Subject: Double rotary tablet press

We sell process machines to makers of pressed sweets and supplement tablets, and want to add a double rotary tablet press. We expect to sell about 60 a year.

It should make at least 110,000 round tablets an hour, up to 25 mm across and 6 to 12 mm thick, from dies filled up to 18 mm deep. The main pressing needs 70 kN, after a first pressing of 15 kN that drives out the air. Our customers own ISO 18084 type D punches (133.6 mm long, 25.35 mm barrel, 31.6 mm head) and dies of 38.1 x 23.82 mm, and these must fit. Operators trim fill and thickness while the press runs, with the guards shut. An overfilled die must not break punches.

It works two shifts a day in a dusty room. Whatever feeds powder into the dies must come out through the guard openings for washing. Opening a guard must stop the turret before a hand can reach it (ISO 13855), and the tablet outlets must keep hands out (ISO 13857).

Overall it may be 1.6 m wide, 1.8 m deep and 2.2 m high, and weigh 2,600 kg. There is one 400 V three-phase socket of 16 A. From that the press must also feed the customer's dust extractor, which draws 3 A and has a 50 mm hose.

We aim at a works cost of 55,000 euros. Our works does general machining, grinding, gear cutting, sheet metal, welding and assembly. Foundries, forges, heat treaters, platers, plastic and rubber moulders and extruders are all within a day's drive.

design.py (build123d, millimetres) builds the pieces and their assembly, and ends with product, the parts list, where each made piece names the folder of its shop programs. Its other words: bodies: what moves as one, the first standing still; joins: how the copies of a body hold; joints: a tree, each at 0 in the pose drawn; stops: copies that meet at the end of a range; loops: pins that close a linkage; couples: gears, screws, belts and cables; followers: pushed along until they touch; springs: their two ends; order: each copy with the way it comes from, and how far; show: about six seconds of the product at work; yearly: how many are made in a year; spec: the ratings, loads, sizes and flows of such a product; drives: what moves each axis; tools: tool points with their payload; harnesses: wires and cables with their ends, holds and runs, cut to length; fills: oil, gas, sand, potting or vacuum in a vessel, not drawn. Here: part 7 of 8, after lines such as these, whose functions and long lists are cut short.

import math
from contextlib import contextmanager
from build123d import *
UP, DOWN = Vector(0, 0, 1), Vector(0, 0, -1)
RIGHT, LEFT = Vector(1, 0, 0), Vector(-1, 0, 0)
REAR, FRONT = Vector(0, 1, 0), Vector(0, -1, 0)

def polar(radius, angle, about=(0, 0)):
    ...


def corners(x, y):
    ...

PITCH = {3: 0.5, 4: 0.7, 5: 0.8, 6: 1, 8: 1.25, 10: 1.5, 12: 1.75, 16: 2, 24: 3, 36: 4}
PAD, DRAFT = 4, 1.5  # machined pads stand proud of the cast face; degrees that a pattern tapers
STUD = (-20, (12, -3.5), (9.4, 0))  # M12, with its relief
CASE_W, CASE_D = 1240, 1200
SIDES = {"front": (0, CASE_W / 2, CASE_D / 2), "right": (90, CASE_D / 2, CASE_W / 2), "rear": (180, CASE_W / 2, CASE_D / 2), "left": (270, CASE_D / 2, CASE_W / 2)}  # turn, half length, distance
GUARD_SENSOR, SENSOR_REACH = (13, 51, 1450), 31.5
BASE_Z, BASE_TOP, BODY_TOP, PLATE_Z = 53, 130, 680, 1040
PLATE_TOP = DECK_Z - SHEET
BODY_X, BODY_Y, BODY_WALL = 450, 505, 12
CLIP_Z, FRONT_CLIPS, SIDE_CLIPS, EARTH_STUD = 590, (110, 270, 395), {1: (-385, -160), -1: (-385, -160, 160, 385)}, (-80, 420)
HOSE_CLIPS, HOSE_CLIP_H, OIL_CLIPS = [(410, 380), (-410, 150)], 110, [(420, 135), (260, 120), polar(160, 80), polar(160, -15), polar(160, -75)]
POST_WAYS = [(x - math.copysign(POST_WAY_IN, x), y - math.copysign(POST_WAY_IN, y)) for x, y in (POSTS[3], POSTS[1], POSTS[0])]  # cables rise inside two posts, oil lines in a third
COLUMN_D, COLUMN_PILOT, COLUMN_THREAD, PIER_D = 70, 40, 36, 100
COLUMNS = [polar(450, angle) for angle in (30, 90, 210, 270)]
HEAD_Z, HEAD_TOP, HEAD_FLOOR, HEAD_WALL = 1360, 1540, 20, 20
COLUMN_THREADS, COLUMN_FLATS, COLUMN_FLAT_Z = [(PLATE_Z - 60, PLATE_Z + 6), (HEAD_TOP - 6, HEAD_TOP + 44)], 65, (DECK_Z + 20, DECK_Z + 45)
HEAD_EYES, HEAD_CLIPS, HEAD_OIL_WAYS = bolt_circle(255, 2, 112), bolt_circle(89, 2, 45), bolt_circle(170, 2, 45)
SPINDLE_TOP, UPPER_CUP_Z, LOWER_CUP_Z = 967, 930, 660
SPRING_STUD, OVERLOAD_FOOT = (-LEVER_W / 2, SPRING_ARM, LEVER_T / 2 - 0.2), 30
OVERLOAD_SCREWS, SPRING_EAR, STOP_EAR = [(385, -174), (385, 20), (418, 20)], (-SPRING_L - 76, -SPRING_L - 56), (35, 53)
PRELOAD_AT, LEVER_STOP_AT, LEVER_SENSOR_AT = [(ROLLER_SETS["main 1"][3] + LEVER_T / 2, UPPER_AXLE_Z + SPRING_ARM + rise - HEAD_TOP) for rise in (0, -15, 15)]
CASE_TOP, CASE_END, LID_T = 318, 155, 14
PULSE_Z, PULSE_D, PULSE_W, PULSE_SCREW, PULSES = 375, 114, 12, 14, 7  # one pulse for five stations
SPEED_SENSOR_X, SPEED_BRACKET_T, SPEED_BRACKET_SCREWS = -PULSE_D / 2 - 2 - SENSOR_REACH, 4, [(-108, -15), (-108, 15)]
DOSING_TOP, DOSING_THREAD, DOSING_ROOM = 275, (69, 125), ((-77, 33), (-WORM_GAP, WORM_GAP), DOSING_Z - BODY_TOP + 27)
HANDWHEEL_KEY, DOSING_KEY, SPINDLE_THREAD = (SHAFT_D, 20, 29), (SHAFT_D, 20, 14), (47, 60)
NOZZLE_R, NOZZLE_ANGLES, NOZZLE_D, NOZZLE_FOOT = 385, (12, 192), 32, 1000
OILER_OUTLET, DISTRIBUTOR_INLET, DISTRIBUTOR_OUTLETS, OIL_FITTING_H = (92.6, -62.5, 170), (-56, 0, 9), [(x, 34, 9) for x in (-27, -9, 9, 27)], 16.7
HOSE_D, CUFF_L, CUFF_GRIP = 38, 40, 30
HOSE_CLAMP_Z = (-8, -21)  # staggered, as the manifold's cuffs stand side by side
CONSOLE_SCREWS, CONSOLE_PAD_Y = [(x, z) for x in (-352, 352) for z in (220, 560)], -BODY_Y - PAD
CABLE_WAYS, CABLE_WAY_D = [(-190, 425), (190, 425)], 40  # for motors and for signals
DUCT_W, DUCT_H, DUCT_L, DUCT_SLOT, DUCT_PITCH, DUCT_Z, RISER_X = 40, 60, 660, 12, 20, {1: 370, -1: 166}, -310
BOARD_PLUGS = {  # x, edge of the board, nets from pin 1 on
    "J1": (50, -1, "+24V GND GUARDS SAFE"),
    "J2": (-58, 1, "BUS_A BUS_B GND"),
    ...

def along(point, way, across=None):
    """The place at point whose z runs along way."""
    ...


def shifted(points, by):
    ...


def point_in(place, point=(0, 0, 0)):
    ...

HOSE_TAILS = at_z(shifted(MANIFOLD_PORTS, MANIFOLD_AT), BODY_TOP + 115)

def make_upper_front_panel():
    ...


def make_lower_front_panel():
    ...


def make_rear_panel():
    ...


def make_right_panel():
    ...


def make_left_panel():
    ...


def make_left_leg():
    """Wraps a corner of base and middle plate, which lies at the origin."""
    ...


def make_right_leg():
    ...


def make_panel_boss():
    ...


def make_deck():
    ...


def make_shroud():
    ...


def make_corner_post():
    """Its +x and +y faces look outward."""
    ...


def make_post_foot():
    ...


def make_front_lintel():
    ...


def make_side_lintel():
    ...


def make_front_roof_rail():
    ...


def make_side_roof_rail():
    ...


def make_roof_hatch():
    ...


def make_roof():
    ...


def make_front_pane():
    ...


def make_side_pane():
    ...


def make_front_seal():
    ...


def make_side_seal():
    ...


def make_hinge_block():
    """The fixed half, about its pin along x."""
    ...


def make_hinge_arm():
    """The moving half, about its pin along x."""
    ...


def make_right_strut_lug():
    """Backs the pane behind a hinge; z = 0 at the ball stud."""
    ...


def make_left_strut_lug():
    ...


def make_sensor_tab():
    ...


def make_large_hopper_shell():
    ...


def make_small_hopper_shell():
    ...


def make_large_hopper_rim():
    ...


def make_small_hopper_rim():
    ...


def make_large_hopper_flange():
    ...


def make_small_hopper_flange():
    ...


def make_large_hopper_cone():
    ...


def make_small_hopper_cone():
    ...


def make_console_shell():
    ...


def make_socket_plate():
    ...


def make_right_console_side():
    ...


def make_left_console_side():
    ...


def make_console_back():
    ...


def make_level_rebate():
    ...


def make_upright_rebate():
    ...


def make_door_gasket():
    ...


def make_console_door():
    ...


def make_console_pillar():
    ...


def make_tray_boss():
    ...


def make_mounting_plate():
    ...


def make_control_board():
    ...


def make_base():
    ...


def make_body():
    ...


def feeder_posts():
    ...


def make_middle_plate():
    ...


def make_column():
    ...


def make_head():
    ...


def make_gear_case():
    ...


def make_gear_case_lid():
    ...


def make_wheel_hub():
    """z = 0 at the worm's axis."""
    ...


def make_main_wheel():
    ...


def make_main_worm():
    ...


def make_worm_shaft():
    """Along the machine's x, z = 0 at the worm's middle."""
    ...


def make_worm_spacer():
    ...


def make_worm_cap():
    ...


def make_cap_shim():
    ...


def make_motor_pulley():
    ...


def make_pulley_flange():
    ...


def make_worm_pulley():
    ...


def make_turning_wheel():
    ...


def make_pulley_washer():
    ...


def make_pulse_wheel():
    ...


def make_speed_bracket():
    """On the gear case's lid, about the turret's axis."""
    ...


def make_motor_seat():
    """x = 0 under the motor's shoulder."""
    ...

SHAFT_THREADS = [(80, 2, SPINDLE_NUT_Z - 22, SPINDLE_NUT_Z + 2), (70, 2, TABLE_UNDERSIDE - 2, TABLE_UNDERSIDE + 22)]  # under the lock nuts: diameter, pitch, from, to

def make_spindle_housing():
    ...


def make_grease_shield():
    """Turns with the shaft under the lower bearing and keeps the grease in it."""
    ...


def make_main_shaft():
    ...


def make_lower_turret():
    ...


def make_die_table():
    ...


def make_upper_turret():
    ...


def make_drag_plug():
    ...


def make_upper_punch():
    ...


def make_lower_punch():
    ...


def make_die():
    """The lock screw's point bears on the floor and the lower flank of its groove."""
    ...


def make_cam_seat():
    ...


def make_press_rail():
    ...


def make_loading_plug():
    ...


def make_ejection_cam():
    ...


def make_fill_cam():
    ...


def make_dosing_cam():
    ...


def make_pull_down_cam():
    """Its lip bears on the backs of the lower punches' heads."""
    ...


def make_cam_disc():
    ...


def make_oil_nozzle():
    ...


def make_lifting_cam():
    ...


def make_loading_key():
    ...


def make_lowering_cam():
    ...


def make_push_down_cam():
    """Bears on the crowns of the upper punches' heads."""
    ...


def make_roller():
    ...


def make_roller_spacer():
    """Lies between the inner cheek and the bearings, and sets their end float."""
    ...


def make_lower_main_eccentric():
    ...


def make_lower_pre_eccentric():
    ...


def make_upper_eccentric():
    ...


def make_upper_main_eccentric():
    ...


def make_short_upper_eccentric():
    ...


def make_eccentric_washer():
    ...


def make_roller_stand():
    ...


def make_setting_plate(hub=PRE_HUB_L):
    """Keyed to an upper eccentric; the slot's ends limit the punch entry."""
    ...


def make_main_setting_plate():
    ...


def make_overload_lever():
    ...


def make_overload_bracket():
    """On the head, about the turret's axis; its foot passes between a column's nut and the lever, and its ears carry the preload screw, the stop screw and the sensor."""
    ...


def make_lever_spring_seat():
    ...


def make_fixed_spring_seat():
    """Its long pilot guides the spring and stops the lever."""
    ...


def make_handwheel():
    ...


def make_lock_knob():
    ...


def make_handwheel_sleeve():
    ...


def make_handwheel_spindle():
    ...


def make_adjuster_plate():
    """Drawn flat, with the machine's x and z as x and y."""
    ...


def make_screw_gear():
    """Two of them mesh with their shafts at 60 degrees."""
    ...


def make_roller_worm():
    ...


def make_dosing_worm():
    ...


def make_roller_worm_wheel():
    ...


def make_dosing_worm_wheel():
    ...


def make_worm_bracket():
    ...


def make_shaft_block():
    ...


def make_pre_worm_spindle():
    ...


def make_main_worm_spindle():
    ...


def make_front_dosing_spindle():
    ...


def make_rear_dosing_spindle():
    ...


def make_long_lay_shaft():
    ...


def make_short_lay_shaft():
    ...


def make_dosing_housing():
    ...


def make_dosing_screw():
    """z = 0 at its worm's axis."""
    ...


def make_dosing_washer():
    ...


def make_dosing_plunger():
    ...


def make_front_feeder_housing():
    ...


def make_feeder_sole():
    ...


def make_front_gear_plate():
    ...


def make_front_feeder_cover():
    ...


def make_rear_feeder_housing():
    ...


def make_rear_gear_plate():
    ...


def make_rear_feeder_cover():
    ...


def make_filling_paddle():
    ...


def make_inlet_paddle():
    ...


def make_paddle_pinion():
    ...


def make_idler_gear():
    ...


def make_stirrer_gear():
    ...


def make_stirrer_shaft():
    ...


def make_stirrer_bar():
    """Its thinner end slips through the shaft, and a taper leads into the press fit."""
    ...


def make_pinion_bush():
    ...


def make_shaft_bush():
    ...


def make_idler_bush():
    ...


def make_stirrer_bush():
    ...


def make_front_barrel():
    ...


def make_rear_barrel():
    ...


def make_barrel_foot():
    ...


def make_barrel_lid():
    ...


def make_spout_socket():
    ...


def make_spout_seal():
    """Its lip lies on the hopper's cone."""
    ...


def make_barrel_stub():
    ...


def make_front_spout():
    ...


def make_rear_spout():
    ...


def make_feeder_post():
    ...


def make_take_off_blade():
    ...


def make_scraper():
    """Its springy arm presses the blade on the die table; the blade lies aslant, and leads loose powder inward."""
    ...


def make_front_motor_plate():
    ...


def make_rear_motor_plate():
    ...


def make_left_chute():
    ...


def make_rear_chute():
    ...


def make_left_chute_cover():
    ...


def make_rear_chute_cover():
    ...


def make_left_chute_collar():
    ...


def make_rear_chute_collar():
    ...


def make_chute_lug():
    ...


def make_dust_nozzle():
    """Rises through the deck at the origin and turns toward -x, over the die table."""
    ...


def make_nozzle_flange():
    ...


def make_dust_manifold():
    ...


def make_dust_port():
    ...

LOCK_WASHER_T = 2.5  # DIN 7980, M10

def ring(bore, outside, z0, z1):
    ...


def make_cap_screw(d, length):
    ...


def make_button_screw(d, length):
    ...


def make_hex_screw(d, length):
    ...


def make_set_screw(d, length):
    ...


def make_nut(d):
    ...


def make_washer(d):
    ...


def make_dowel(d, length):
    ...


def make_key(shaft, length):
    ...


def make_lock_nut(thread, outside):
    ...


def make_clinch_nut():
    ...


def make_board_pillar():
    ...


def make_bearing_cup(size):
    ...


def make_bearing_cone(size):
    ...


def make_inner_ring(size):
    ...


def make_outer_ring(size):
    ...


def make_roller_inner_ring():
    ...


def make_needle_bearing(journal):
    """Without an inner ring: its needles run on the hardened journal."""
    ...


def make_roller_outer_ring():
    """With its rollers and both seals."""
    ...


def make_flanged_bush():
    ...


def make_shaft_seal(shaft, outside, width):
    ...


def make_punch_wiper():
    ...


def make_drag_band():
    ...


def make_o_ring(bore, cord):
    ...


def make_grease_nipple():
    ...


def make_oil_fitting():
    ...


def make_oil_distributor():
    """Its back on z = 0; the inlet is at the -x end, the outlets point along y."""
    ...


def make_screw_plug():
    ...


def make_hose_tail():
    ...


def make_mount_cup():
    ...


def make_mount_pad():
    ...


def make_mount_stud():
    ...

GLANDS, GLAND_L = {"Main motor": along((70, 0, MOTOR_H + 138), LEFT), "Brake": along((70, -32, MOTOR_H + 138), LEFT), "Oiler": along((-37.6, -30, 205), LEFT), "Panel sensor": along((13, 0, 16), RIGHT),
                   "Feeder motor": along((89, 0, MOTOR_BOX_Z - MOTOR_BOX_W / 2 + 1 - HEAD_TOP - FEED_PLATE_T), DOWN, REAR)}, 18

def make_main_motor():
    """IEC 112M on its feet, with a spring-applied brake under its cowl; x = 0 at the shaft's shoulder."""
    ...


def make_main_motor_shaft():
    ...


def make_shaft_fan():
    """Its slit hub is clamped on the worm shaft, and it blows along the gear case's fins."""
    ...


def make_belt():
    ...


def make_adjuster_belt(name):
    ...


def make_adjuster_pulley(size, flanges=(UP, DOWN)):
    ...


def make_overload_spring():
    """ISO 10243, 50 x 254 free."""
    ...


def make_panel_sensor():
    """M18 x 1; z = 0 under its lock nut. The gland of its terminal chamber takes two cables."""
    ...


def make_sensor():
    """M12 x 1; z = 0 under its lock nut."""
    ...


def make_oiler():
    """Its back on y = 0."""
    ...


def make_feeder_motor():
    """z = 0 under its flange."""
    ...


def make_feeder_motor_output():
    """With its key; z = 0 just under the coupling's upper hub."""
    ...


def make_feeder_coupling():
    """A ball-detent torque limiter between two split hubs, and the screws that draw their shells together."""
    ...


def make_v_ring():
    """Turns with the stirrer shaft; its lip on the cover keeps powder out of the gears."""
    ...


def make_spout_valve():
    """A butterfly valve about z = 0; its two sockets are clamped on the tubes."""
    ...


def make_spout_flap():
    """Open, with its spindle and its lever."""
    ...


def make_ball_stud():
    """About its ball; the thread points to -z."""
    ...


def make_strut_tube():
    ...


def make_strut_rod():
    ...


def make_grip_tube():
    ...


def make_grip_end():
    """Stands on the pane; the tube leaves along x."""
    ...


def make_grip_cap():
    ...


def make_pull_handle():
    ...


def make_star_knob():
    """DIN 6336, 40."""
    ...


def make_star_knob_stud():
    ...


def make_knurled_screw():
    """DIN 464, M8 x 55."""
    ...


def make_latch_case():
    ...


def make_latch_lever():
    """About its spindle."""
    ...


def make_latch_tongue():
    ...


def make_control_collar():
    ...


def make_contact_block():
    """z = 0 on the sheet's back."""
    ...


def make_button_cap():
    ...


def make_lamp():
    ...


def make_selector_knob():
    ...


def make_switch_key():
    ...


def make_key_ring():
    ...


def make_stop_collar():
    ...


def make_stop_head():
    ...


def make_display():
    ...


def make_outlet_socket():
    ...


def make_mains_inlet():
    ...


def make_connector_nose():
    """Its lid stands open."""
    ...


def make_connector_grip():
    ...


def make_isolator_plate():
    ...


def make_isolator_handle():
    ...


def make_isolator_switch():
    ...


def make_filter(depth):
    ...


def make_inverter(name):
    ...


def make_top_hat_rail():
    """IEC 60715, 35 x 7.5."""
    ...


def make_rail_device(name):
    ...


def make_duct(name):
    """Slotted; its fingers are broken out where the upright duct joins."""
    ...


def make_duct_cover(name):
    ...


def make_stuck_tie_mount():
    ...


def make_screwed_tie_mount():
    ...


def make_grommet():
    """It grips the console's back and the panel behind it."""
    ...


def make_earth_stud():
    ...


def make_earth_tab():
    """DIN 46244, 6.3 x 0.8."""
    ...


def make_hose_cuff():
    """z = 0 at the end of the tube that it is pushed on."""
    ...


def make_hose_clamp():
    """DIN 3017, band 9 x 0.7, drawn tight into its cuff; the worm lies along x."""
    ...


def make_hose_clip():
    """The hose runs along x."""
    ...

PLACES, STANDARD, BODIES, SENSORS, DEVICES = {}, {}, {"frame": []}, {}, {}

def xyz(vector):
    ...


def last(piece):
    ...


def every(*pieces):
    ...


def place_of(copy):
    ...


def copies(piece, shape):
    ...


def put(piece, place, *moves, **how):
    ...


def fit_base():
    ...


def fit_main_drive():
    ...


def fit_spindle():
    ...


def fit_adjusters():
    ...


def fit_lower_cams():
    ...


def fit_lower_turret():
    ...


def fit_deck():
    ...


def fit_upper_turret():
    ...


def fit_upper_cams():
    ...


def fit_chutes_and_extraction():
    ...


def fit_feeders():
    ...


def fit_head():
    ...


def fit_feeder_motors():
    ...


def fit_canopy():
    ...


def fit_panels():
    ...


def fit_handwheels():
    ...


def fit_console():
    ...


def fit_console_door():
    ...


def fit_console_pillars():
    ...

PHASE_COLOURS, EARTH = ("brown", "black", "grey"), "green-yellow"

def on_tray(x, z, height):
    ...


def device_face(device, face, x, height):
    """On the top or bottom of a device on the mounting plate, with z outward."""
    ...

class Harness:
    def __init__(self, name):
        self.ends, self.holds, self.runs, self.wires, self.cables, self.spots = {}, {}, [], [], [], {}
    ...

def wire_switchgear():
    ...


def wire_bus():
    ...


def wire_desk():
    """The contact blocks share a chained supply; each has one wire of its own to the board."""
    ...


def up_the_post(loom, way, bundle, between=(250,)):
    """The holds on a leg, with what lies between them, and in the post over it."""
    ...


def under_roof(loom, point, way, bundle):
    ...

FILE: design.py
def wire_machine():
    with Harness("Machine") as loom:
        def at_gland(name, copy, pins=4):
            place = place_of(copy) * GLANDS[copy.rpartition("-")[0]] * Pos(0, 0, GLAND_L)
            return loom.end(name, copy, place, "screw", " ".join(map(str, range(1, pins + 1))), min(2, 8 / pins), fitted_in_place=True)

        def sensor(name):
            return loom.end(name, SENSORS[name], place_of(SENSORS[name]) * Pos(0, 0, 60 - SENSOR_REACH), "M12 4", keyed="labelled sleeves")

        def front(x, bundle):
            return loom.tie((x, -BODY_Y, CLIP_Z), FRONT, RIGHT, bundle)

        (motors_x, way_z), (signals_x, _) = CABLE_WAYS
        drops, inner = {hand: loom.fork((x, -BODY_Y - 16, CLIP_Z - 5)) for hand, (x, _) in zip((-1, 1), CABLE_WAYS)}, {}
        for hand, way, feeder, (near, beside), overload in ((1, POST_WAYS[0], 1, ("front", "right"), 2), (-1, POST_WAYS[1], 2, ("rear", "left"), 1)):
            def spot(x, y, z=None):
                return (hand * x, hand * y) if z is None else (hand * x, hand * y, z)

            inner[hand], *outer = [front(hand * x, 17 if x < signals_x else 15) for x in FRONT_CLIPS]
            side = [loom.tie((hand * BODY_X, y, CLIP_Z), RIGHT * hand, REAR, 6 if hand > 0 else 14.5) for y in SIDE_CLIPS[hand]]
            if hand > 0:
                corner = loom.fork((500, -BODY_Y - 10, CLIP_Z))
                loom.run(corner, 145, side[0], 230, side[1], 112, at_gland("oiler", last("Oiler"), 2))
                onward = [107, corner, 180]
            else:
                window_at = loom.fork((-BODY_X - 14, -280, CLIP_Z), REAR)
                loom.run(window_at, 335, (-BODY_X - 8, -200, 500), (20 - BODY_X, -100, 450), loom.tie((BODY_WALL - BODY_X, -15, 440), RIGHT, REAR, 5, "Body-1", then=[FRONT * 150, LEFT * 100]), 315, (-330, 30, 420), sensor("speed"))
                onward = [195, (-BODY_X - 12, -BODY_Y - 2, CLIP_Z), side[0], 106, window_at, 121, side[1], 325, side[2], 230, side[3], 240]
            to_panels, top, split = loom.fork(spot(581, -474, 770), UP), loom.fork(spot(516, -510, 1550), UP), loom.fork(spot(350, -540, 1632))
            loom.run(inner[hand], 81, drops[hand], 81, outer[0], 128, outer[1], *onward, *up_the_post(loom, way, 13.5, (40, to_panels, 208)), 71, top, 155, under_roof(loom, spot(410, -540), RIGHT, 12), 61, split, cover="ties")
            for name, length in ((f"{near} panel", 165), (f"{beside} panel", 110)):
                loom.run(to_panels, length, at_gland(name, SENSORS[name], 8))
            loom.run(top, 160, spot(470, -455, 1500), sensor(f"{near} guard"))
            loom.run(top, 160, spot(478, -445, 1500), sensor(f"{beside} guard"))
            loom.run(split, 195, under_roof(loom, spot(160, -540), RIGHT, 5), 190, under_roof(loom, spot(-20, -510), (3, -1, 0), 5), 135, sensor(f"main {overload} overload"))
            lead = at_gland(f"feeder {feeder}", f"Feeder motor-{feeder}")
            if hand > 0:
                loom.run(split, 225, (240, -500, 1590), lead)
            else:
                loom.run(split, 310, (-290, 485, 1610), (-355, 390, 1590), lead)
        loom.run(inner[-1], 224, inner[1], cover="ties")

        behind, before = loom.fork((motors_x, -555, way_z + 3), REAR), loom.fork(on_tray(motors_x, way_z + 3, 20), REAR)
        loom.run(drops[-1], 205, (motors_x - 20, -500, way_z + 60), behind, 90, before)
        loom.run(behind, 230, (motors_x - 25, -430, 400), at_gland("main motor", last("Main motor")))
        for inverter, length, motor, kind, d, amps in (("U1", 285, "main motor", "4x2.5", 10.1, 8.2), ("U2", 160, "feeder 1", "4x1", 7.5, 1.5), ("U3", 150, "feeder 2", "4x1", 7.5, 1.5)):
            loom.run(before, length, loom.end(inverter, DEVICES[inverter], device_face(inverter, -1, 0, 120), "ferrule", "U V W PE", 9))
            loom.cable(f"{kind} screened motor cable", d, inverter, motor, [*[(inverter + mark, mark, str(k), colour, amps) for k, mark, colour in zip((1, 2, 3), "UVW", PHASE_COLOURS)], ("PE", "PE", "4", EARTH, 0)])

        fan_out = loom.run(drops[1], 260, (signals_x, -535, way_z + 15), (signals_x, -CASE_D / 2, way_z), loom.fork(on_tray(signals_x, way_z + 5, 5), REAR), cover="ties")
        loom.run(fan_out, 85, loom.plug("J5"))
        for k, name in enumerate(("main 1 overload", "main 2 overload", "speed")):
            nets, pins = BOARD_PLUGS["J5"][2].split()[3 * k:3 * k + 3], [str(3 * k + core) for core in (1, 2, 3)]
            loom.cable("3x0.34 sensor cable", 4.7, "J5", name, [(*core, 0.1) for core in zip(nets, pins, "143", ("brown", "black", "blue"))])
        over_duct = loom.run(fan_out, 115, on_tray(signals_x - 5, way_z, 60), loom.fork(on_tray(place_of(DEVICES["K3"]).position.X, DUCT_Z[1] + 15, DUCT_H + 16), DOWN))
        for side, (x, height) in zip(SIDES, shifted(corners(11, 4), (0, DUCT_H + 12))):
            nets, relay = [f"{side.upper()}_{net}" for net in ("24V", "SAFE2", "0V", "SAFE1")], loom.end(f"K3 {side}", DEVICES["K3"], device_face("K3", 1, x, height), "ferrule", "1 2 3 4", 3.5)
            loom.run(over_duct, 70, relay)
            for first, second, tag, pins in ((relay, f"{side} panel", "", "1234"), (f"{side} panel", f"{side} guard", "GUARD_", "5678")):  # a guard's two channels pass through the sensor of the panel under it
                loom.cable("4x0.34 sensor cable", 4.7, first, second, [(tag + net, *core, 0.1) for net, *core in zip(nets, pins, "1234", ("brown", "white", "blue", "black"))])
        loom.cable("2x0.75 cable", 5.6, "J5", "oiler", [("+24V_F", "10", "1", "brown", 1.2), ("OILER", "11", "2", "blue", 1.2)])


def lay_oil_lines():
    oiler, distributor = last("Oiler"), last("Oil distributor")
    with Harness("Oil feed") as line:
        line.run(line.end("pump", oiler, place_of(oiler) * along(OILER_OUTLET, RIGHT), "fitting"), 140, line.end("inlet", distributor, place_of(distributor) * along(DISTRIBUTOR_INLET, LEFT), "fitting"))
        line.cable("PA tube 6x4", 6, "pump", "inlet")
    for k, name in ((0, "Lower"), (2, "Upper")):
        with Harness(f"{name} cam oil") as line:
            outlets = [line.end(f"outlet {n + 1}", distributor, place_of(distributor) * along(DISTRIBUTOR_OUTLETS[n], REAR), "fitting") for n in (k, k + 1)]
            cams = [line.end(f"cam {n}", copy, place_of(copy) * Pos(0, 0, OIL_FITTING_H), "fitting") for n, copy in enumerate(every("Oil fitting")[k:k + 2], 1)]
            joined = line.fork((line.spots[outlets[0]] + line.spots[outlets[1]]) / 2 + UP * 45, UP)
            for outlet, cam in zip(outlets, cams):
                line.run(outlet, 48, joined)
                line.cable("PA tube 4x2.5", 4, outlet, cam)
            if name == "Lower":
                ties = [line.tie((*point, BODY_TOP - PAD), UP, RIGHT if n < 2 else UP.cross(Vector(point)), 8 if n < 2 else 4) for n, point in enumerate(OIL_CLIPS)]
                parted = line.run(joined, 175, (475, 170, 700), ties[0], 165, ties[1], 130, line.fork((*polar(172, 31), 715), polar(1, 30)))
                under = [line.tie((*polar(200, angle), SPINDLE_TOP), DOWN, polar(1, 45), 4, "Cam seat-1") for angle in (100, 280)]
                line.run(parted, 150, ties[2], 365, (*polar(175, 110), 760), under[0], 88, cams[0])
                line.run(parted, 140, ties[3], 195, (*polar(142, -45), 725), ties[4], 360, (*polar(170, -92), 760), (*polar(165, -68), 900), under[1], 88, cams[1])
            else:
                diagonal, over = (1, 1, 0), HEAD_TOP + 45
                parted = line.run(joined, 265, (530, 390, 670), *up_the_post(line, POST_WAYS[2], 8), 225, under_roof(line, (430, 430), diagonal, 8), 245, under_roof(line, (260, 260), diagonal, 8), 155,
                                  line.fork((165, 165, over), diagonal))
                ties = [line.tie((*point, HEAD_TOP), UP, diagonal, 4, screwed_in="Head-1") for point in HEAD_CLIPS]
                for hole, cam, across in zip(HEAD_OIL_WAYS, cams, ([315], [155, ties[0], 182, ties[1], 310])):
                    line.run(parted, *across, (*hole, HEAD_TOP - 40), (*hole, HEAD_Z + 25), (*hole, HEAD_Z - 5), cam)


def lay_dust_hoses():
    ways = ((-4, 3, 0), [480, (500, 210, 830)], [775, (0, 540, 910)]), ((1, 3, 0), [405, (-405, -72, 870), (-435, 20, 785)], [510, (-355, 255, 860), (-290, 350, 940)])
    for k, (heading, down, up) in enumerate(ways):
        with Harness(f"Dust hose {k + 1}") as hose:
            for name, place, tube in (("nozzle", along((*polar(NOZZLE_R, NOZZLE_ANGLES[k]), NOZZLE_FOOT), DOWN), f"Dust nozzle-{k + 1}"), ("manifold", Pos(HOSE_TAILS[1 - k]), f"Hose tail-{2 - k}")):
                cuff = put("Hose cuff", place, UP * CUFF_L, press=tube)  # pushed on by hand; its clamp makes it tight
                put("Hose clamp", place * Pos(0, 0, HOSE_CLAMP_Z[1 - k]), UP * CUFF_L, clamp=cuff)
                hose.end(name, cuff, place * Pos(0, 0, CUFF_L - CUFF_GRIP), "fitting")
            clip = put("Hose clip", along((*HOSE_CLIPS[k], BODY_TOP - PAD), UP, heading), UP * 20)
            hose.run("nozzle", *down, hose.fork(point_in(place_of(clip), (0, 0, HOSE_CLIP_H)), heading, by=clip), *up, "manifold")
            hose.cable(f"PU suction hose {HOSE_D}x{NOZZLE_D}", HOSE_D, "nozzle", "manifold")

def lay_supply_cable():
    grip, d = last("Connector grip"), 13
    with Harness("Supply cable") as cord:
        cord.end("connector", last("Mains inlet"), place_of(grip) * Pos(0, 0, 151), "lead", drawn=grip)
        cord.ends["mains"] = {"by": "open", "at": [480, -995, d / 2], "out": xyz(polar(1, 45))}
        cord.run("connector", 430, (590, -680, 70), (575, -760, d / 2), (547, -895, d / 2), "mains")
        cord.cable("4x2.5 grey rubber cable", d, "connector", "mains", [*[(f"L{k}", str(k), str(k), colour, 15) for k, colour in enumerate(PHASE_COLOURS, 1)], ("PE", "4", "4", EARTH, 0)])


fit_base()
fit_main_drive()
fit_spindle()
fit_adjusters()
fit_lower_cams()
fit_lower_turret()
fit_deck()
fit_upper_turret()
fit_upper_cams()
fit_chutes_and_extraction()
fit_feeders()
fit_head()
fit_feeder_motors()
fit_canopy()
fit_console_pillars()
fit_console()
wire_switchgear()
wire_bus()
wire_desk()
wire_machine()
lay_oil_lines()
lay_dust_hoses()
lay_supply_cable()
fit_console_door()
fit_panels()
fit_handwheels()

if __name__ == "__main__":
    assembly = Compound(children=[
        *copies("Base", make_base()),  # Base
        *copies("Gear case", make_gear_case()),  # Gear case
        *copies("Wheel hub", make_wheel_hub()),  # Wheel hub
        *copies("Main wheel", make_main_wheel()),  # Main wheel
        *copies("Main worm", make_main_worm()),  # Main worm
        *copies("Worm shaft", make_worm_shaft()),  # Worm shaft
        *copies("Worm spacer", make_worm_spacer()),  # Worm spacer
        *copies("Worm cap", make_worm_cap()),  # Worm cap
        *copies("Cap shim", make_cap_shim()),  # Cap shim
        *copies("Gear case lid", make_gear_case_lid()),  # Gear case lid
        *copies("Worm pulley", make_worm_pulley()),  # Worm pulley
        *copies("Pulley washer", make_pulley_washer()),  # Pulley washer
        *copies("Turning wheel", make_turning_wheel()),  # Turning wheel
        *copies("Pulley flange", make_pulley_flange()),  # Pulley flange
        *copies("Pulse wheel", make_pulse_wheel()),  # Pulse wheel
        *copies("Speed bracket", make_speed_bracket()),  # Speed bracket
        *copies("Grease shield", make_grease_shield()),  # Grease shield
        *copies("Motor seat", make_motor_seat()),  # Motor seat
        *copies("Motor pulley", make_motor_pulley()),  # Motor pulley
        *copies("Body", make_body()),  # Body
        *copies("Main shaft", make_main_shaft()),  # Main shaft
        *copies("Spindle housing", make_spindle_housing()),  # Spindle housing
        *copies("Worm bracket", make_worm_bracket()),  # Worm bracket
        *copies("Roller worm", make_roller_worm()),  # Roller worm
        *copies("Pre worm spindle", make_pre_worm_spindle()),  # Pre worm spindle
        *copies("Roller stand", make_roller_stand()),  # Roller stand
        *copies("Roller", make_roller()),  # Roller
        *copies("Roller spacer", make_roller_spacer()),  # Roller spacer
        *copies("Lower pre eccentric", make_lower_pre_eccentric()),  # Lower pre eccentric
        *copies("Roller worm wheel", make_roller_worm_wheel()),  # Roller worm wheel
        *copies("Eccentric washer", make_eccentric_washer()),  # Eccentric washer
        *copies("Dosing housing", make_dosing_housing()),  # Dosing housing
        *copies("Dosing screw", make_dosing_screw()),  # Dosing screw
        *copies("Dosing worm wheel", make_dosing_worm_wheel()),  # Dosing worm wheel
        *copies("Dosing washer", make_dosing_washer()),  # Dosing washer
        *copies("Dosing worm", make_dosing_worm()),  # Dosing worm
        *copies("Front dosing spindle", make_front_dosing_spindle()),  # Front dosing spindle
        *copies("Dosing plunger", make_dosing_plunger()),  # Dosing plunger
        *copies("Shaft block", make_shaft_block()),  # Shaft block
        *copies("Long lay shaft", make_long_lay_shaft()),  # Long lay shaft
        *copies("Screw gear", make_screw_gear()),  # Screw gear
        *copies("Short lay shaft", make_short_lay_shaft()),  # Short lay shaft
        *copies("Main worm spindle", make_main_worm_spindle()),  # Main worm spindle
        *copies("Lower main eccentric", make_lower_main_eccentric()),  # Lower main eccentric
        *copies("Rear dosing spindle", make_rear_dosing_spindle()),  # Rear dosing spindle
        *copies("Adjuster plate", make_adjuster_plate()),  # Adjuster plate
        *copies("Handwheel sleeve", make_handwheel_sleeve()),  # Handwheel sleeve
        *copies("Handwheel spindle", make_handwheel_spindle()),  # Handwheel spindle
        *copies("Cam seat", make_cam_seat()),  # Cam seat
        *copies("Dosing cam", make_dosing_cam()),  # Dosing cam
        *copies("Press rail", make_press_rail()),  # Press rail
        *copies("Loading plug", make_loading_plug()),  # Loading plug
        *copies("Ejection cam", make_ejection_cam()),  # Ejection cam
        *copies("Fill cam", make_fill_cam()),  # Fill cam
        *copies("Lower turret", make_lower_turret()),  # Lower turret
        *copies("Die table", make_die_table()),  # Die table
        *copies("Die", make_die()),  # Die
        *copies("Upper turret", make_upper_turret()),  # Upper turret
        *copies("Lower punch", make_lower_punch()),  # Lower punch
        *copies("Drag plug", make_drag_plug()),  # Drag plug
        *copies("Pull down cam", make_pull_down_cam()),  # Pull down cam
        *copies("Middle plate", make_middle_plate()),  # Middle plate
        *copies("Left leg", make_left_leg()),  # Left leg
        *copies("Panel boss", make_panel_boss()),  # Panel boss
        *copies("Right leg", make_right_leg()),  # Right leg
        *copies("Deck", make_deck()),  # Deck
        *copies("Shroud", make_shroud()),  # Shroud
        *copies("Feeder post", make_feeder_post()),  # Feeder post
        *copies("Cam disc", make_cam_disc()),  # Cam disc
        *copies("Oil nozzle", make_oil_nozzle()),  # Oil nozzle
        *copies("Lifting cam", make_lifting_cam()),  # Lifting cam
        *copies("Loading key", make_loading_key()),  # Loading key
        *copies("Lowering cam", make_lowering_cam()),  # Lowering cam
        *copies("Upper punch", make_upper_punch()),  # Upper punch
        *copies("Push down cam", make_push_down_cam()),  # Push down cam
        *copies("Chute lug", make_chute_lug()),  # Chute lug
        *copies("Left chute", make_left_chute()),  # Left chute
        *copies("Rear chute", make_rear_chute()),  # Rear chute
        *copies("Left chute cover", make_left_chute_cover()),  # Left chute cover
        *copies("Rear chute cover", make_rear_chute_cover()),  # Rear chute cover
        *copies("Left chute collar", make_left_chute_collar()),  # Left chute collar
        *copies("Rear chute collar", make_rear_chute_collar()),  # Rear chute collar
        *copies("Dust nozzle", make_dust_nozzle()),  # Dust nozzle
        *copies("Nozzle flange", make_nozzle_flange()),  # Nozzle flange
        *copies("Dust manifold", make_dust_manifold()),  # Dust manifold
        *copies("Dust port", make_dust_port()),  # Dust port
        *copies("Front gear plate", make_front_gear_plate()),  # Front gear plate
        *copies("Pinion bush", make_pinion_bush()),  # Pinion bush
        *copies("Shaft bush", make_shaft_bush()),  # Shaft bush
        *copies("Idler bush", make_idler_bush()),  # Idler bush
        *copies("Idler gear", make_idler_gear()),  # Idler gear
        *copies("Stirrer shaft", make_stirrer_shaft()),  # Stirrer shaft
        *copies("Stirrer gear", make_stirrer_gear()),  # Stirrer gear
        *copies("Inlet paddle", make_inlet_paddle()),  # Inlet paddle
        *copies("Paddle pinion", make_paddle_pinion()),  # Paddle pinion
        *copies("Filling paddle", make_filling_paddle()),  # Filling paddle
        *copies("Front feeder housing", make_front_feeder_housing()),  # Front feeder housing
        *copies("Feeder sole", make_feeder_sole()),  # Feeder sole
        *copies("Front feeder cover", make_front_feeder_cover()),  # Front feeder cover
        *copies("Stirrer bush", make_stirrer_bush()),  # Stirrer bush
        *copies("Stirrer bar", make_stirrer_bar()),  # Stirrer bar
        *copies("Take off blade", make_take_off_blade()),  # Take off blade
        *copies("Scraper", make_scraper()),  # Scraper
        *copies("Front barrel", make_front_barrel()),  # Front barrel
        *copies("Barrel foot", make_barrel_foot()),  # Barrel foot
        *copies("Front spout", make_front_spout()),  # Front spout
        *copies("Barrel stub", make_barrel_stub()),  # Barrel stub
        *copies("Spout socket", make_spout_socket()),  # Spout socket
        *copies("Spout seal", make_spout_seal()),  # Spout seal
        *copies("Barrel lid", make_barrel_lid()),  # Barrel lid
        *copies("Rear gear plate", make_rear_gear_plate()),  # Rear gear plate
        *copies("Rear feeder housing", make_rear_feeder_housing()),  # Rear feeder housing
        *copies("Rear feeder cover", make_rear_feeder_cover()),  # Rear feeder cover
        *copies("Rear barrel", make_rear_barrel()),  # Rear barrel
        *copies("Rear spout", make_rear_spout()),  # Rear spout
        *copies("Column", make_column()),  # Column
        *copies("Head", make_head()),  # Head
        *copies("Upper eccentric", make_upper_eccentric()),  # Upper eccentric
        *copies("Upper main eccentric", make_upper_main_eccentric()),  # Upper main eccentric
        *copies("Setting plate", make_setting_plate()),  # Setting plate
        *copies("Main setting plate", make_main_setting_plate()),  # Main setting plate
        *copies("Overload bracket", make_overload_bracket()),  # Overload bracket
        *copies("Overload lever", make_overload_lever()),  # Overload lever
        *copies("Lever spring seat", make_lever_spring_seat()),  # Lever spring seat
        *copies("Fixed spring seat", make_fixed_spring_seat()),  # Fixed spring seat
        *copies("Short upper eccentric", make_short_upper_eccentric()),  # Short upper eccentric
        *copies("Front motor plate", make_front_motor_plate()),  # Front motor plate
        *copies("Rear motor plate", make_rear_motor_plate()),  # Rear motor plate
        *copies("Corner post", make_corner_post()),  # Corner post
        *copies("Post foot", make_post_foot()),  # Post foot
        *copies("Front lintel", make_front_lintel()),  # Front lintel
        *copies("Front roof rail", make_front_roof_rail()),  # Front roof rail
        *copies("Sensor tab", make_sensor_tab()),  # Sensor tab
        *copies("Side lintel", make_side_lintel()),  # Side lintel
        *copies("Side roof rail", make_side_roof_rail()),  # Side roof rail
        *copies("Roof", make_roof()),  # Roof
        *copies("Roof hatch", make_roof_hatch()),  # Roof hatch
        *copies("Hinge block", make_hinge_block()),  # Hinge block
        *copies("Left strut lug", make_left_strut_lug()),  # Left strut lug
        *copies("Right strut lug", make_right_strut_lug()),  # Right strut lug
        *copies("Front pane", make_front_pane()),  # Front pane
        *copies("Front seal", make_front_seal()),  # Front seal
        *copies("Hinge arm", make_hinge_arm()),  # Hinge arm
        *copies("Side pane", make_side_pane()),  # Side pane
        *copies("Side seal", make_side_seal()),  # Side seal
        *copies("Large hopper shell", make_large_hopper_shell()),  # Large hopper shell
        *copies("Large hopper cone", make_large_hopper_cone()),  # Large hopper cone
        *copies("Large hopper flange", make_large_hopper_flange()),  # Large hopper flange
        *copies("Large hopper rim", make_large_hopper_rim()),  # Large hopper rim
        *copies("Small hopper shell", make_small_hopper_shell()),  # Small hopper shell
        *copies("Small hopper cone", make_small_hopper_cone()),  # Small hopper cone
        *copies("Small hopper flange", make_small_hopper_flange()),  # Small hopper flange
        *copies("Small hopper rim", make_small_hopper_rim()),  # Small hopper rim
        *copies("Console pillar", make_console_pillar()),  # Console pillar
        *copies("Lower front panel", make_lower_front_panel()),  # Lower front panel
        *copies("Upper front panel", make_upper_front_panel()),  # Upper front panel
        *copies("Rear panel", make_rear_panel()),  # Rear panel
        *copies("Right panel", make_right_panel()),  # Right panel
        *copies("Left panel", make_left_panel()),  # Left panel
        *copies("Handwheel", make_handwheel()),  # Handwheel
        *copies("Lock knob", make_lock_knob()),  # Lock knob
        *copies("Console shell", make_console_shell()),  # Console shell
        *copies("Level rebate", make_level_rebate()),  # Level rebate
        *copies("Upright rebate", make_upright_rebate()),  # Upright rebate
        *copies("Right console side", make_right_console_side()),  # Right console side
        *copies("Left console side", make_left_console_side()),  # Left console side
        *copies("Console back", make_console_back()),  # Console back
        *copies("Tray boss", make_tray_boss()),  # Tray boss
        *copies("Socket plate", make_socket_plate()),  # Socket plate
        *copies("Mounting plate", make_mounting_plate()),  # Mounting plate
        *copies("Control board", make_control_board()),  # Control board
        *copies("Door gasket", make_door_gasket()),  # Door gasket
        *copies("Console door", make_console_door()),  # Console door
        *copies("Mount cup", make_mount_cup()),  # Mount cup
        *copies("Mount pad", make_mount_pad()),  # Mount pad
        *copies("Mount stud", make_mount_stud()),  # Mount stud
        *copies("Outer ring 6018", make_outer_ring(6018)),  # Outer ring 6018
        *copies("Inner ring 6018", make_inner_ring(6018)),  # Inner ring 6018
        *copies("Cup 30207", make_bearing_cup(30207)),  # Cup 30207
        *copies("Cone 30207", make_bearing_cone(30207)),  # Cone 30207
        *copies("Shaft seal 35", make_shaft_seal(35, 52, 7)),  # Shaft seal 35
        *copies("Shaft seal 90", make_shaft_seal(90, 110, 12)),  # Shaft seal 90
        *copies("Drain plug", make_screw_plug()),  # Drain plug
        *copies("Sight glass", make_screw_plug()),  # Sight glass
        *copies("Breather plug", make_screw_plug()),  # Breather plug
        *copies("Main motor", make_main_motor()),  # Main motor
        *copies("Main motor shaft", make_main_motor_shaft()),  # Main motor shaft
        *copies("Shaft fan", make_shaft_fan()),  # Shaft fan
        *copies("Belt", make_belt()),  # Belt
        *copies("Oiler", make_oiler()),  # Oiler
        *copies("Cup 30218", make_bearing_cup(30218)),  # Cup 30218
        *copies("Cone 30218", make_bearing_cone(30218)),  # Cone 30218
        *copies("Cup 30216", make_bearing_cup(30216)),  # Cup 30216
        *copies("Cone 30216", make_bearing_cone(30216)),  # Cone 30216
        *copies("Lock nut M80", make_lock_nut(80, 105)),  # Lock nut M80
        *copies("Flanged bush", make_flanged_bush()),  # Flanged bush
        *copies("Roller outer ring", make_roller_outer_ring()),  # Roller outer ring
        *copies("Roller inner ring", make_roller_inner_ring()),  # Roller inner ring
        *copies("Needle bearing 45", make_needle_bearing(45)),  # Needle bearing 45
        *copies("Needle bearing 75", make_needle_bearing(75)),  # Needle bearing 75
        *copies("Large adjuster pulley", make_adjuster_pulley("Large")),  # Large adjuster pulley
        *copies("Plain adjuster pulley", make_adjuster_pulley("Large", ())),  # Plain adjuster pulley
        *copies("Small adjuster pulley", make_adjuster_pulley("Small")),  # Small adjuster pulley
        *copies("Adjuster belt 400", make_adjuster_belt("pre 1")),  # Adjuster belt 400
        *copies("Adjuster belt 535", make_adjuster_belt("fill 2")),  # Adjuster belt 535
        *copies("Adjuster belt 560", make_adjuster_belt("main 1")),  # Adjuster belt 560
        *copies("Adjuster belt 540", make_adjuster_belt("fill 1")),  # Adjuster belt 540
        *copies("Shaft seal 110", make_shaft_seal(110, 130, 12)),  # Shaft seal 110
        *copies("Punch wiper", make_punch_wiper()),  # Punch wiper
        *copies("Drag band", make_drag_band()),  # Drag band
        *copies("Lock nut M70", make_lock_nut(70, 92)),  # Lock nut M70
        *copies("Outer ring 6212", make_outer_ring(6212)),  # Outer ring 6212
        *copies("Inner ring 6212", make_inner_ring(6212)),  # Inner ring 6212
        *copies("Hose tail", make_hose_tail()),  # Hose tail
        *copies("Grease nipple", make_grease_nipple()),  # Grease nipple
        *copies("Oil fitting", make_oil_fitting()),  # Oil fitting
        *copies("Oil distributor", make_oil_distributor()),  # Oil distributor
        *copies("Cap O-ring", make_o_ring(68, 2)),  # Cap O-ring
        *copies("Lock washer M10", ring(10.2, 16, 0, LOCK_WASHER_T)),  # Lock washer M10
        *copies("Dowel 8x30", make_dowel(8, 30)),  # Dowel 8x30
        *copies("Dowel 12x40", make_dowel(12, 40)),  # Dowel 12x40
        *copies("Knurled screw", make_knurled_screw()),  # Knurled screw
        *copies("Overload spring", make_overload_spring()),  # Overload spring
        *copies("Sensor", make_sensor()),  # Sensor
        *copies("Guard sensor", make_sensor()),  # Guard sensor
        *copies("Panel sensor", make_panel_sensor()),  # Panel sensor
        *copies("Feeder motor", make_feeder_motor()),  # Feeder motor
        *copies("Feeder motor output", make_feeder_motor_output()),  # Feeder motor output
        *copies("Feeder coupling", make_feeder_coupling()),  # Feeder coupling
        *copies("V-ring", make_v_ring()),  # V-ring
        *copies("Spout valve", make_spout_valve()),  # Spout valve
        *copies("Spout flap", make_spout_flap()),  # Spout flap
        *copies("Clinch nut", make_clinch_nut()),  # Clinch nut
        *copies("Ball stud", make_ball_stud()),  # Ball stud
        *copies("Strut tube", make_strut_tube()),  # Strut tube
        *copies("Strut rod", make_strut_rod()),  # Strut rod
        *copies("Grip end", make_grip_end()),  # Grip end
        *copies("Grip cap", make_grip_cap()),  # Grip cap
        *copies("Grip tube", make_grip_tube()),  # Grip tube
        *copies("Star knob", make_star_knob()),  # Star knob
        *copies("Star knob stud", make_star_knob_stud()),  # Star knob stud
        *copies("Pull handle", make_pull_handle()),  # Pull handle
        *copies("Button collar", make_control_collar()),  # Button collar
        *copies("Red button", make_button_cap()),  # Red button
        *copies("Contact block", make_contact_block()),  # Contact block
        *copies("Green button", make_button_cap()),  # Green button
        *copies("Yellow button", make_button_cap()),  # Yellow button
        *copies("White lamp", make_lamp()),  # White lamp
        *copies("Red lamp", make_lamp()),  # Red lamp
        *copies("Selector collar", make_control_collar()),  # Selector collar
        *copies("Selector knob", make_selector_knob()),  # Selector knob
        *copies("Key switch collar", make_control_collar()),  # Key switch collar
        *copies("Switch key", make_switch_key()),  # Switch key
        *copies("Key ring", make_key_ring()),  # Key ring
        *copies("Display", make_display()),  # Display
        *copies("Stop collar", make_stop_collar()),  # Stop collar
        *copies("Stop button", make_stop_head()),  # Stop button
        *copies("Main inverter", make_inverter("Main inverter")),  # Main inverter
        *copies("Feeder inverter", make_inverter("Feeder inverter")),  # Feeder inverter
        *copies("Top hat rail", make_top_hat_rail()),  # Top hat rail
        *copies("Breaker", make_rail_device("Breaker")),  # Breaker
        *copies("Contactor", make_rail_device("Contactor")),  # Contactor
        *copies("Safety relay", make_rail_device("Safety relay")),  # Safety relay
        *copies("Power supply", make_rail_device("Power supply")),  # Power supply
        *copies("Terminal strip", make_rail_device("Terminal strip")),  # Terminal strip
        *copies("Earth strip", make_rail_device("Earth strip")),  # Earth strip
        *copies("Level duct", make_duct("Level duct")),  # Level duct
        *copies("Upright duct", make_duct("Upright duct")),  # Upright duct
        *copies("Level duct cover", make_duct_cover("Level duct")),  # Level duct cover
        *copies("Upright duct cover", make_duct_cover("Upright duct")),  # Upright duct cover
        *copies("Stuck tie mount", make_stuck_tie_mount()),  # Stuck tie mount
        *copies("Screwed tie mount", make_screwed_tie_mount()),  # Screwed tie mount
        *copies("Grommet", make_grommet()),  # Grommet
        *copies("Earth stud", make_earth_stud()),  # Earth stud
        *copies("Earth tab", make_earth_tab()),  # Earth tab
        *copies("Hose cuff", make_hose_cuff()),  # Hose cuff
        *copies("Hose clamp", make_hose_clamp()),  # Hose clamp
        *copies("Hose clip", make_hose_clip()),  # Hose clip
        *copies("Board pillar", make_board_pillar()),  # Board pillar
        *copies("Outlet socket", make_outlet_socket()),  # Outlet socket
        *copies("Mains inlet", make_mains_inlet()),  # Mains inlet
        *copies("Connector nose", make_connector_nose()),  # Connector nose
        *copies("Connector grip", make_connector_grip()),  # Connector grip
        *copies("Filter fan", make_filter(75)),  # Filter fan
        *copies("Outlet filter", make_filter(22)),  # Outlet filter
        *copies("Isolator switch", make_isolator_switch()),  # Isolator switch
        *copies("Isolator handle", make_isolator_handle()),  # Isolator handle
        *copies("Isolator plate", make_isolator_plate()),  # Isolator plate
        *copies("Latch case", make_latch_case()),  # Latch case
        *copies("Latch lever", make_latch_lever()),  # Latch lever
        *copies("Latch tongue", make_latch_tongue()),  # Latch tongue
        *copies("Button screw M4x8", make_button_screw(4, 8)),  # Button screw M4x8
        *copies("Button screw M4x12", make_button_screw(4, 12)),  # Button screw M4x12
        *copies("Button screw M4x16", make_button_screw(4, 16)),  # Button screw M4x16
        *copies("Button screw M5x10", make_button_screw(5, 10)),  # Button screw M5x10
        *copies("Button screw M6x10", make_button_screw(6, 10)),  # Button screw M6x10
        *copies("Button screw M8x20", make_button_screw(8, 20)),  # Button screw M8x20
        *copies("Cap screw M3x6", make_cap_screw(3, 6)),  # Cap screw M3x6
        *copies("Cap screw M4x10", make_cap_screw(4, 10)),  # Cap screw M4x10
        *copies("Cap screw M5x8", make_cap_screw(5, 8)),  # Cap screw M5x8
        *copies("Cap screw M5x12", make_cap_screw(5, 12)),  # Cap screw M5x12
        *copies("Cap screw M6x12", make_cap_screw(6, 12)),  # Cap screw M6x12
        *copies("Cap screw M6x16", make_cap_screw(6, 16)),  # Cap screw M6x16
        *copies("Cap screw M6x25", make_cap_screw(6, 25)),  # Cap screw M6x25
        *copies("Cap screw M6x30", make_cap_screw(6, 30)),  # Cap screw M6x30
        *copies("Cap screw M6x40", make_cap_screw(6, 40)),  # Cap screw M6x40
        *copies("Cap screw M8x25", make_cap_screw(8, 25)),  # Cap screw M8x25
        *copies("Cap screw M8x30", make_cap_screw(8, 30)),  # Cap screw M8x30
        *copies("Cap screw M8x40", make_cap_screw(8, 40)),  # Cap screw M8x40
        *copies("Cap screw M8x90", make_cap_screw(8, 90)),  # Cap screw M8x90
        *copies("Cap screw M10x20", make_cap_screw(10, 20)),  # Cap screw M10x20
        *copies("Cap screw M10x25", make_cap_screw(10, 25)),  # Cap screw M10x25
        *copies("Cap screw M10x30", make_cap_screw(10, 30)),  # Cap screw M10x30
        *copies("Cap screw M10x35", make_cap_screw(10, 35)),  # Cap screw M10x35
        *copies("Cap screw M10x40", make_cap_screw(10, 40)),  # Cap screw M10x40
        *copies("Cap screw M10x45", make_cap_screw(10, 45)),  # Cap screw M10x45
        *copies("Cap screw M12x35", make_cap_screw(12, 35)),  # Cap screw M12x35
        *copies("Cap screw M12x40", make_cap_screw(12, 40)),  # Cap screw M12x40
        *copies("Cap screw M12x45", make_cap_screw(12, 45)),  # Cap screw M12x45
        *copies("Cap screw M12x120", make_cap_screw(12, 120)),  # Cap screw M12x120
        *copies("Cap screw M16x50", make_cap_screw(16, 50)),  # Cap screw M16x50
        *copies("Dowel 5x32", make_dowel(5, 32)),  # Dowel 5x32
        *copies("Dowel 6x16", make_dowel(6, 16)),  # Dowel 6x16
        *copies("Dowel 8x40", make_dowel(8, 40)),  # Dowel 8x40
        *copies("Dowel 10x60", make_dowel(10, 60)),  # Dowel 10x60
        *copies("Dowel 12x20", make_dowel(12, 20)),  # Dowel 12x20
        *copies("Dowel 12x24", make_dowel(12, 24)),  # Dowel 12x24
        *copies("Hex screw M8x12", make_hex_screw(8, 12)),  # Hex screw M8x12
        *copies("Hex screw M12x45", make_hex_screw(12, 45)),  # Hex screw M12x45
        *copies("Hex screw M16x30", make_hex_screw(16, 30)),  # Hex screw M16x30
        *copies("Hex screw M16x60", make_hex_screw(16, 60)),  # Hex screw M16x60
        *copies("Key 5x5x20", make_key(16, 20)),  # Key 5x5x20
        *copies("Key 6x6x20", make_key(20, 20)),  # Key 6x6x20
        *copies("Key 8x7x32", make_key(30, 32)),  # Key 8x7x32
        *copies("Key 8x7x50", make_key(28, 50)),  # Key 8x7x50
        *copies("Key 12x8x70", make_key(40, 70)),  # Key 12x8x70
        *copies("Key 14x9x32", make_key(50, 32)),  # Key 14x9x32
        *copies("Key 14x9x50", make_key(50, 50)),  # Key 14x9x50
        *copies("Key 20x12x100", make_key(70, 100)),  # Key 20x12x100
        *copies("Key 22x14x80", make_key(80, 80)),  # Key 22x14x80
        *copies("Nut M6", make_nut(6)),  # Nut M6
        *copies("Nut M8", make_nut(8)),  # Nut M8
        *copies("Nut M12", make_nut(12)),  # Nut M12
        *copies("Nut M16", make_nut(16)),  # Nut M16
        *copies("Nut M20", make_nut(20)),  # Nut M20
        *copies("Nut M36", make_nut(36)),  # Nut M36
        *copies("Set screw M8x16", make_set_screw(8, 16)),  # Set screw M8x16
        *copies("Set screw M5x16", make_set_screw(5, 16)),  # Set screw M5x16
        *copies("Set screw M8x20", make_set_screw(8, 20)),  # Set screw M8x20
        *copies("Set screw M12x20", make_set_screw(12, 20)),  # Set screw M12x20
        *copies("Washer M10", make_washer(10)),  # Washer M10
        *copies("Washer M16", make_washer(16)),  # Washer M16
        *copies("Washer M20", make_washer(20)),  # Washer M20
        *copies("Washer M36", make_washer(36)),  # Washer M36
    ])


# ---------------------------------------------------------------- Product

BRUSHED, POLISHED, SIGNAL_RED = "brushed stainless steel", "polished stainless steel", "#e3211c plastic"
MADE = {
    ("stainless steel 304", BRUSHED): [
        "Upper front panel", "Lower front panel", "Rear panel", "Right panel", "Left panel", "Corner post", "Post foot", "Front lintel", "Side lintel", "Front roof rail", "Side roof rail", "Roof", "Roof hatch", "Hinge block", "Hinge arm",
        "Right strut lug", "Left strut lug", "Sensor tab", "Console shell", "Right console side", "Left console side", "Console back", "Level rebate", "Upright rebate", "Console door", "Tray boss", "Deck", "Shroud",
        "Socket plate", "Handwheel spindle", "Chute lug", "Nozzle flange", "Dust port", "Oil nozzle", "Cap shim", "Roller spacer"],
    ("stainless steel 304", POLISHED): ["Handwheel", "Lock knob", "Handwheel sleeve", "Feeder post", "Dust nozzle", "Front gear plate", "Rear gear plate", "Front feeder cover", "Rear feeder cover"],
    ("stainless steel 316L", POLISHED): [
        "Large hopper shell", "Small hopper shell", "Large hopper rim", "Small hopper rim", "Large hopper flange", "Small hopper flange", "Large hopper cone", "Small hopper cone", "Front barrel", "Rear barrel", "Barrel foot",
        "Barrel lid", "Barrel stub", "Spout socket", "Front spout", "Rear spout", "Front feeder housing", "Rear feeder housing", "Filling paddle", "Inlet paddle", "Stirrer bar",
        "Take off blade", "Left chute", "Rear chute", "Left chute cover", "Rear chute cover", "Left chute collar", "Rear chute collar"],
    ("stainless steel 420", "ground steel"): ["Die table", "Paddle pinion", "Stirrer gear", "Stirrer shaft"],
    ("cast iron GJL-300", "grey paint"): ["Base", "Middle plate", "Gear case", "Gear case lid", "Wheel hub", "Turning wheel", "Spindle housing", "Dosing housing", "Cam seat"],
    ("ductile iron GJS-600", "grey paint"): ["Body", "Roller stand"],
    ("ductile iron GJS-600", "nickel"): ["Head", "Lower turret", "Upper turret", "Cam disc"],
    ("mild steel S235", "grey paint"): ["Left leg", "Right leg", "Panel boss", "Motor seat", "Adjuster plate"],
    ("mild steel S235", "zinc steel"): ["Speed bracket", "Grease shield"],
    ("galvanised steel DX51D", "zinc steel"): ["Mounting plate"],
    ("steel C45", "blackened steel"): [
        "Worm spacer", "Worm cap", "Motor pulley", "Worm pulley", "Pulley washer", "Pulley flange", "Pulse wheel", "Screw gear", "Worm bracket", "Shaft block", "Dosing washer",
        "Console pillar"],
    ("steel C45", "nickel"): ["Setting plate", "Main setting plate", "Eccentric washer", "Overload lever", "Overload bracket", "Lever spring seat", "Fixed spring seat", "Front motor plate", "Rear motor plate"],
    ("steel C45", "steel"): [
        "Roller worm", "Dosing worm", "Pre worm spindle", "Main worm spindle", "Front dosing spindle", "Rear dosing spindle", "Long lay shaft", "Short lay shaft", "Dosing screw",
        "Dosing plunger"],
    ("alloy steel 42CrMo4", "chrome"): ["Column"],
    ("alloy steel 42CrMo4", "ground steel"): ["Main shaft", "Worm shaft", "Lower main eccentric", "Lower pre eccentric", "Upper main eccentric", "Upper eccentric", "Short upper eccentric", "Ejection cam"],
    ("case-hardening steel 20MnCr5", "ground steel"): ["Main worm"],
    ("tool steel D2", "ground steel"): ["Roller", "Die"],
    ("tool steel S7", "ground steel"): ["Upper punch", "Lower punch"],
    ("bronze CuSn12", "bronze"): [
        "Main wheel", "Dosing worm wheel", "Press rail", "Loading plug", "Fill cam", "Dosing cam", "Pull down cam", "Lifting cam", "Loading key", "Lowering cam", "Push down cam", "Feeder sole"],
    ("bronze CuAl10", "bronze"): ["Roller worm wheel", "Idler gear"],
    ("phosphor bronze", "bronze"): ["Scraper"],
    ("aluminium 6061-T6", "aluminium"): ["Dust manifold"],
    ("acetal (POM)", "white plastic"): ["Drag plug", "Idler bush", "Shaft bush", "Pinion bush", "Stirrer bush"],
    ("acrylic", "clear"): ["Front pane", "Side pane"],
    ("silicone", "white rubber"): ["Spout seal"],
    ("foam", "black rubber"): ["Door gasket"],
    ("FR4", "green plastic"): ["Control board"],
}


def thread(male, d, pitch, z0, z1, at=(0, 0)):
    return {"male": male, "d": d, "pitch": pitch, "from": [*at, z0], "to": [*at, z1]}


def tapped(d, z0, z1, *points):
    return [thread(False, d, PITCH[d], z0, z1, point) for point in points or [(0, 0)]]


def threaded(d, z0, z1):
    return [thread(True, d, PITCH[d], z0, z1)]


def tapped_across(d, pitch, points, y):
    return [{"male": False, "d": d, "pitch": pitch, "from": [x, y[0], z], "to": [x, y[1], z]} for x, z in points]

PLANNED_THREADS = {
    "Body": tapped(COLUMN_THREAD, PLATE_Z, PLATE_Z - 66, *COLUMNS) + tapped_across(12, PITCH[12], CONSOLE_SCREWS, (CONSOLE_PAD_Y, CONSOLE_PAD_Y + 28)),
    "Overload bracket": tapped_across(16, PITCH[16], [PRELOAD_AT], SPRING_EAR) + tapped_across(12, PITCH[12], [LEVER_STOP_AT], STOP_EAR) + tapped_across(12, 1, [LEVER_SENSOR_AT], STOP_EAR),
    "Column": [thread(True, COLUMN_THREAD, PITCH[COLUMN_THREAD], *span) for span in COLUMN_THREADS],
    "Main shaft": [thread(True, *sizes) for sizes in SHAFT_THREADS],
    "Lever spring seat": threaded(8, -8.5, -18),
    "Overload lever": [{"male": False, "d": 8, "pitch": PITCH[8], "from": xyz(SPRING_STUD), "to": xyz(Vector(SPRING_STUD) + RIGHT * 15)}],
    "Speed bracket": [{"male": False, "d": 12, "pitch": 1, "from": [SPEED_SENSOR_X, 0, PULSE_Z - CASE_TOP - LID_T], "to": [SPEED_SENSOR_X + SPEED_BRACKET_T, 0, PULSE_Z - CASE_TOP - LID_T]}],
    "Console pillar": threaded(12, STUD[1][1], STUD[0]),
    "Middle plate": tapped(12, PLATE_TOP, PLATE_TOP - 24, *feeder_posts()),
    "Feeder post": threaded(12, STUD[1][1], STUD[0]),
    "Dosing screw": threaded(24, *DOSING_THREAD),
    "Dosing plunger": tapped(24, 0, 50),
    "Handwheel spindle": threaded(12, *SPINDLE_THREAD),
    "Lock knob": tapped(12, 45, 63),
}
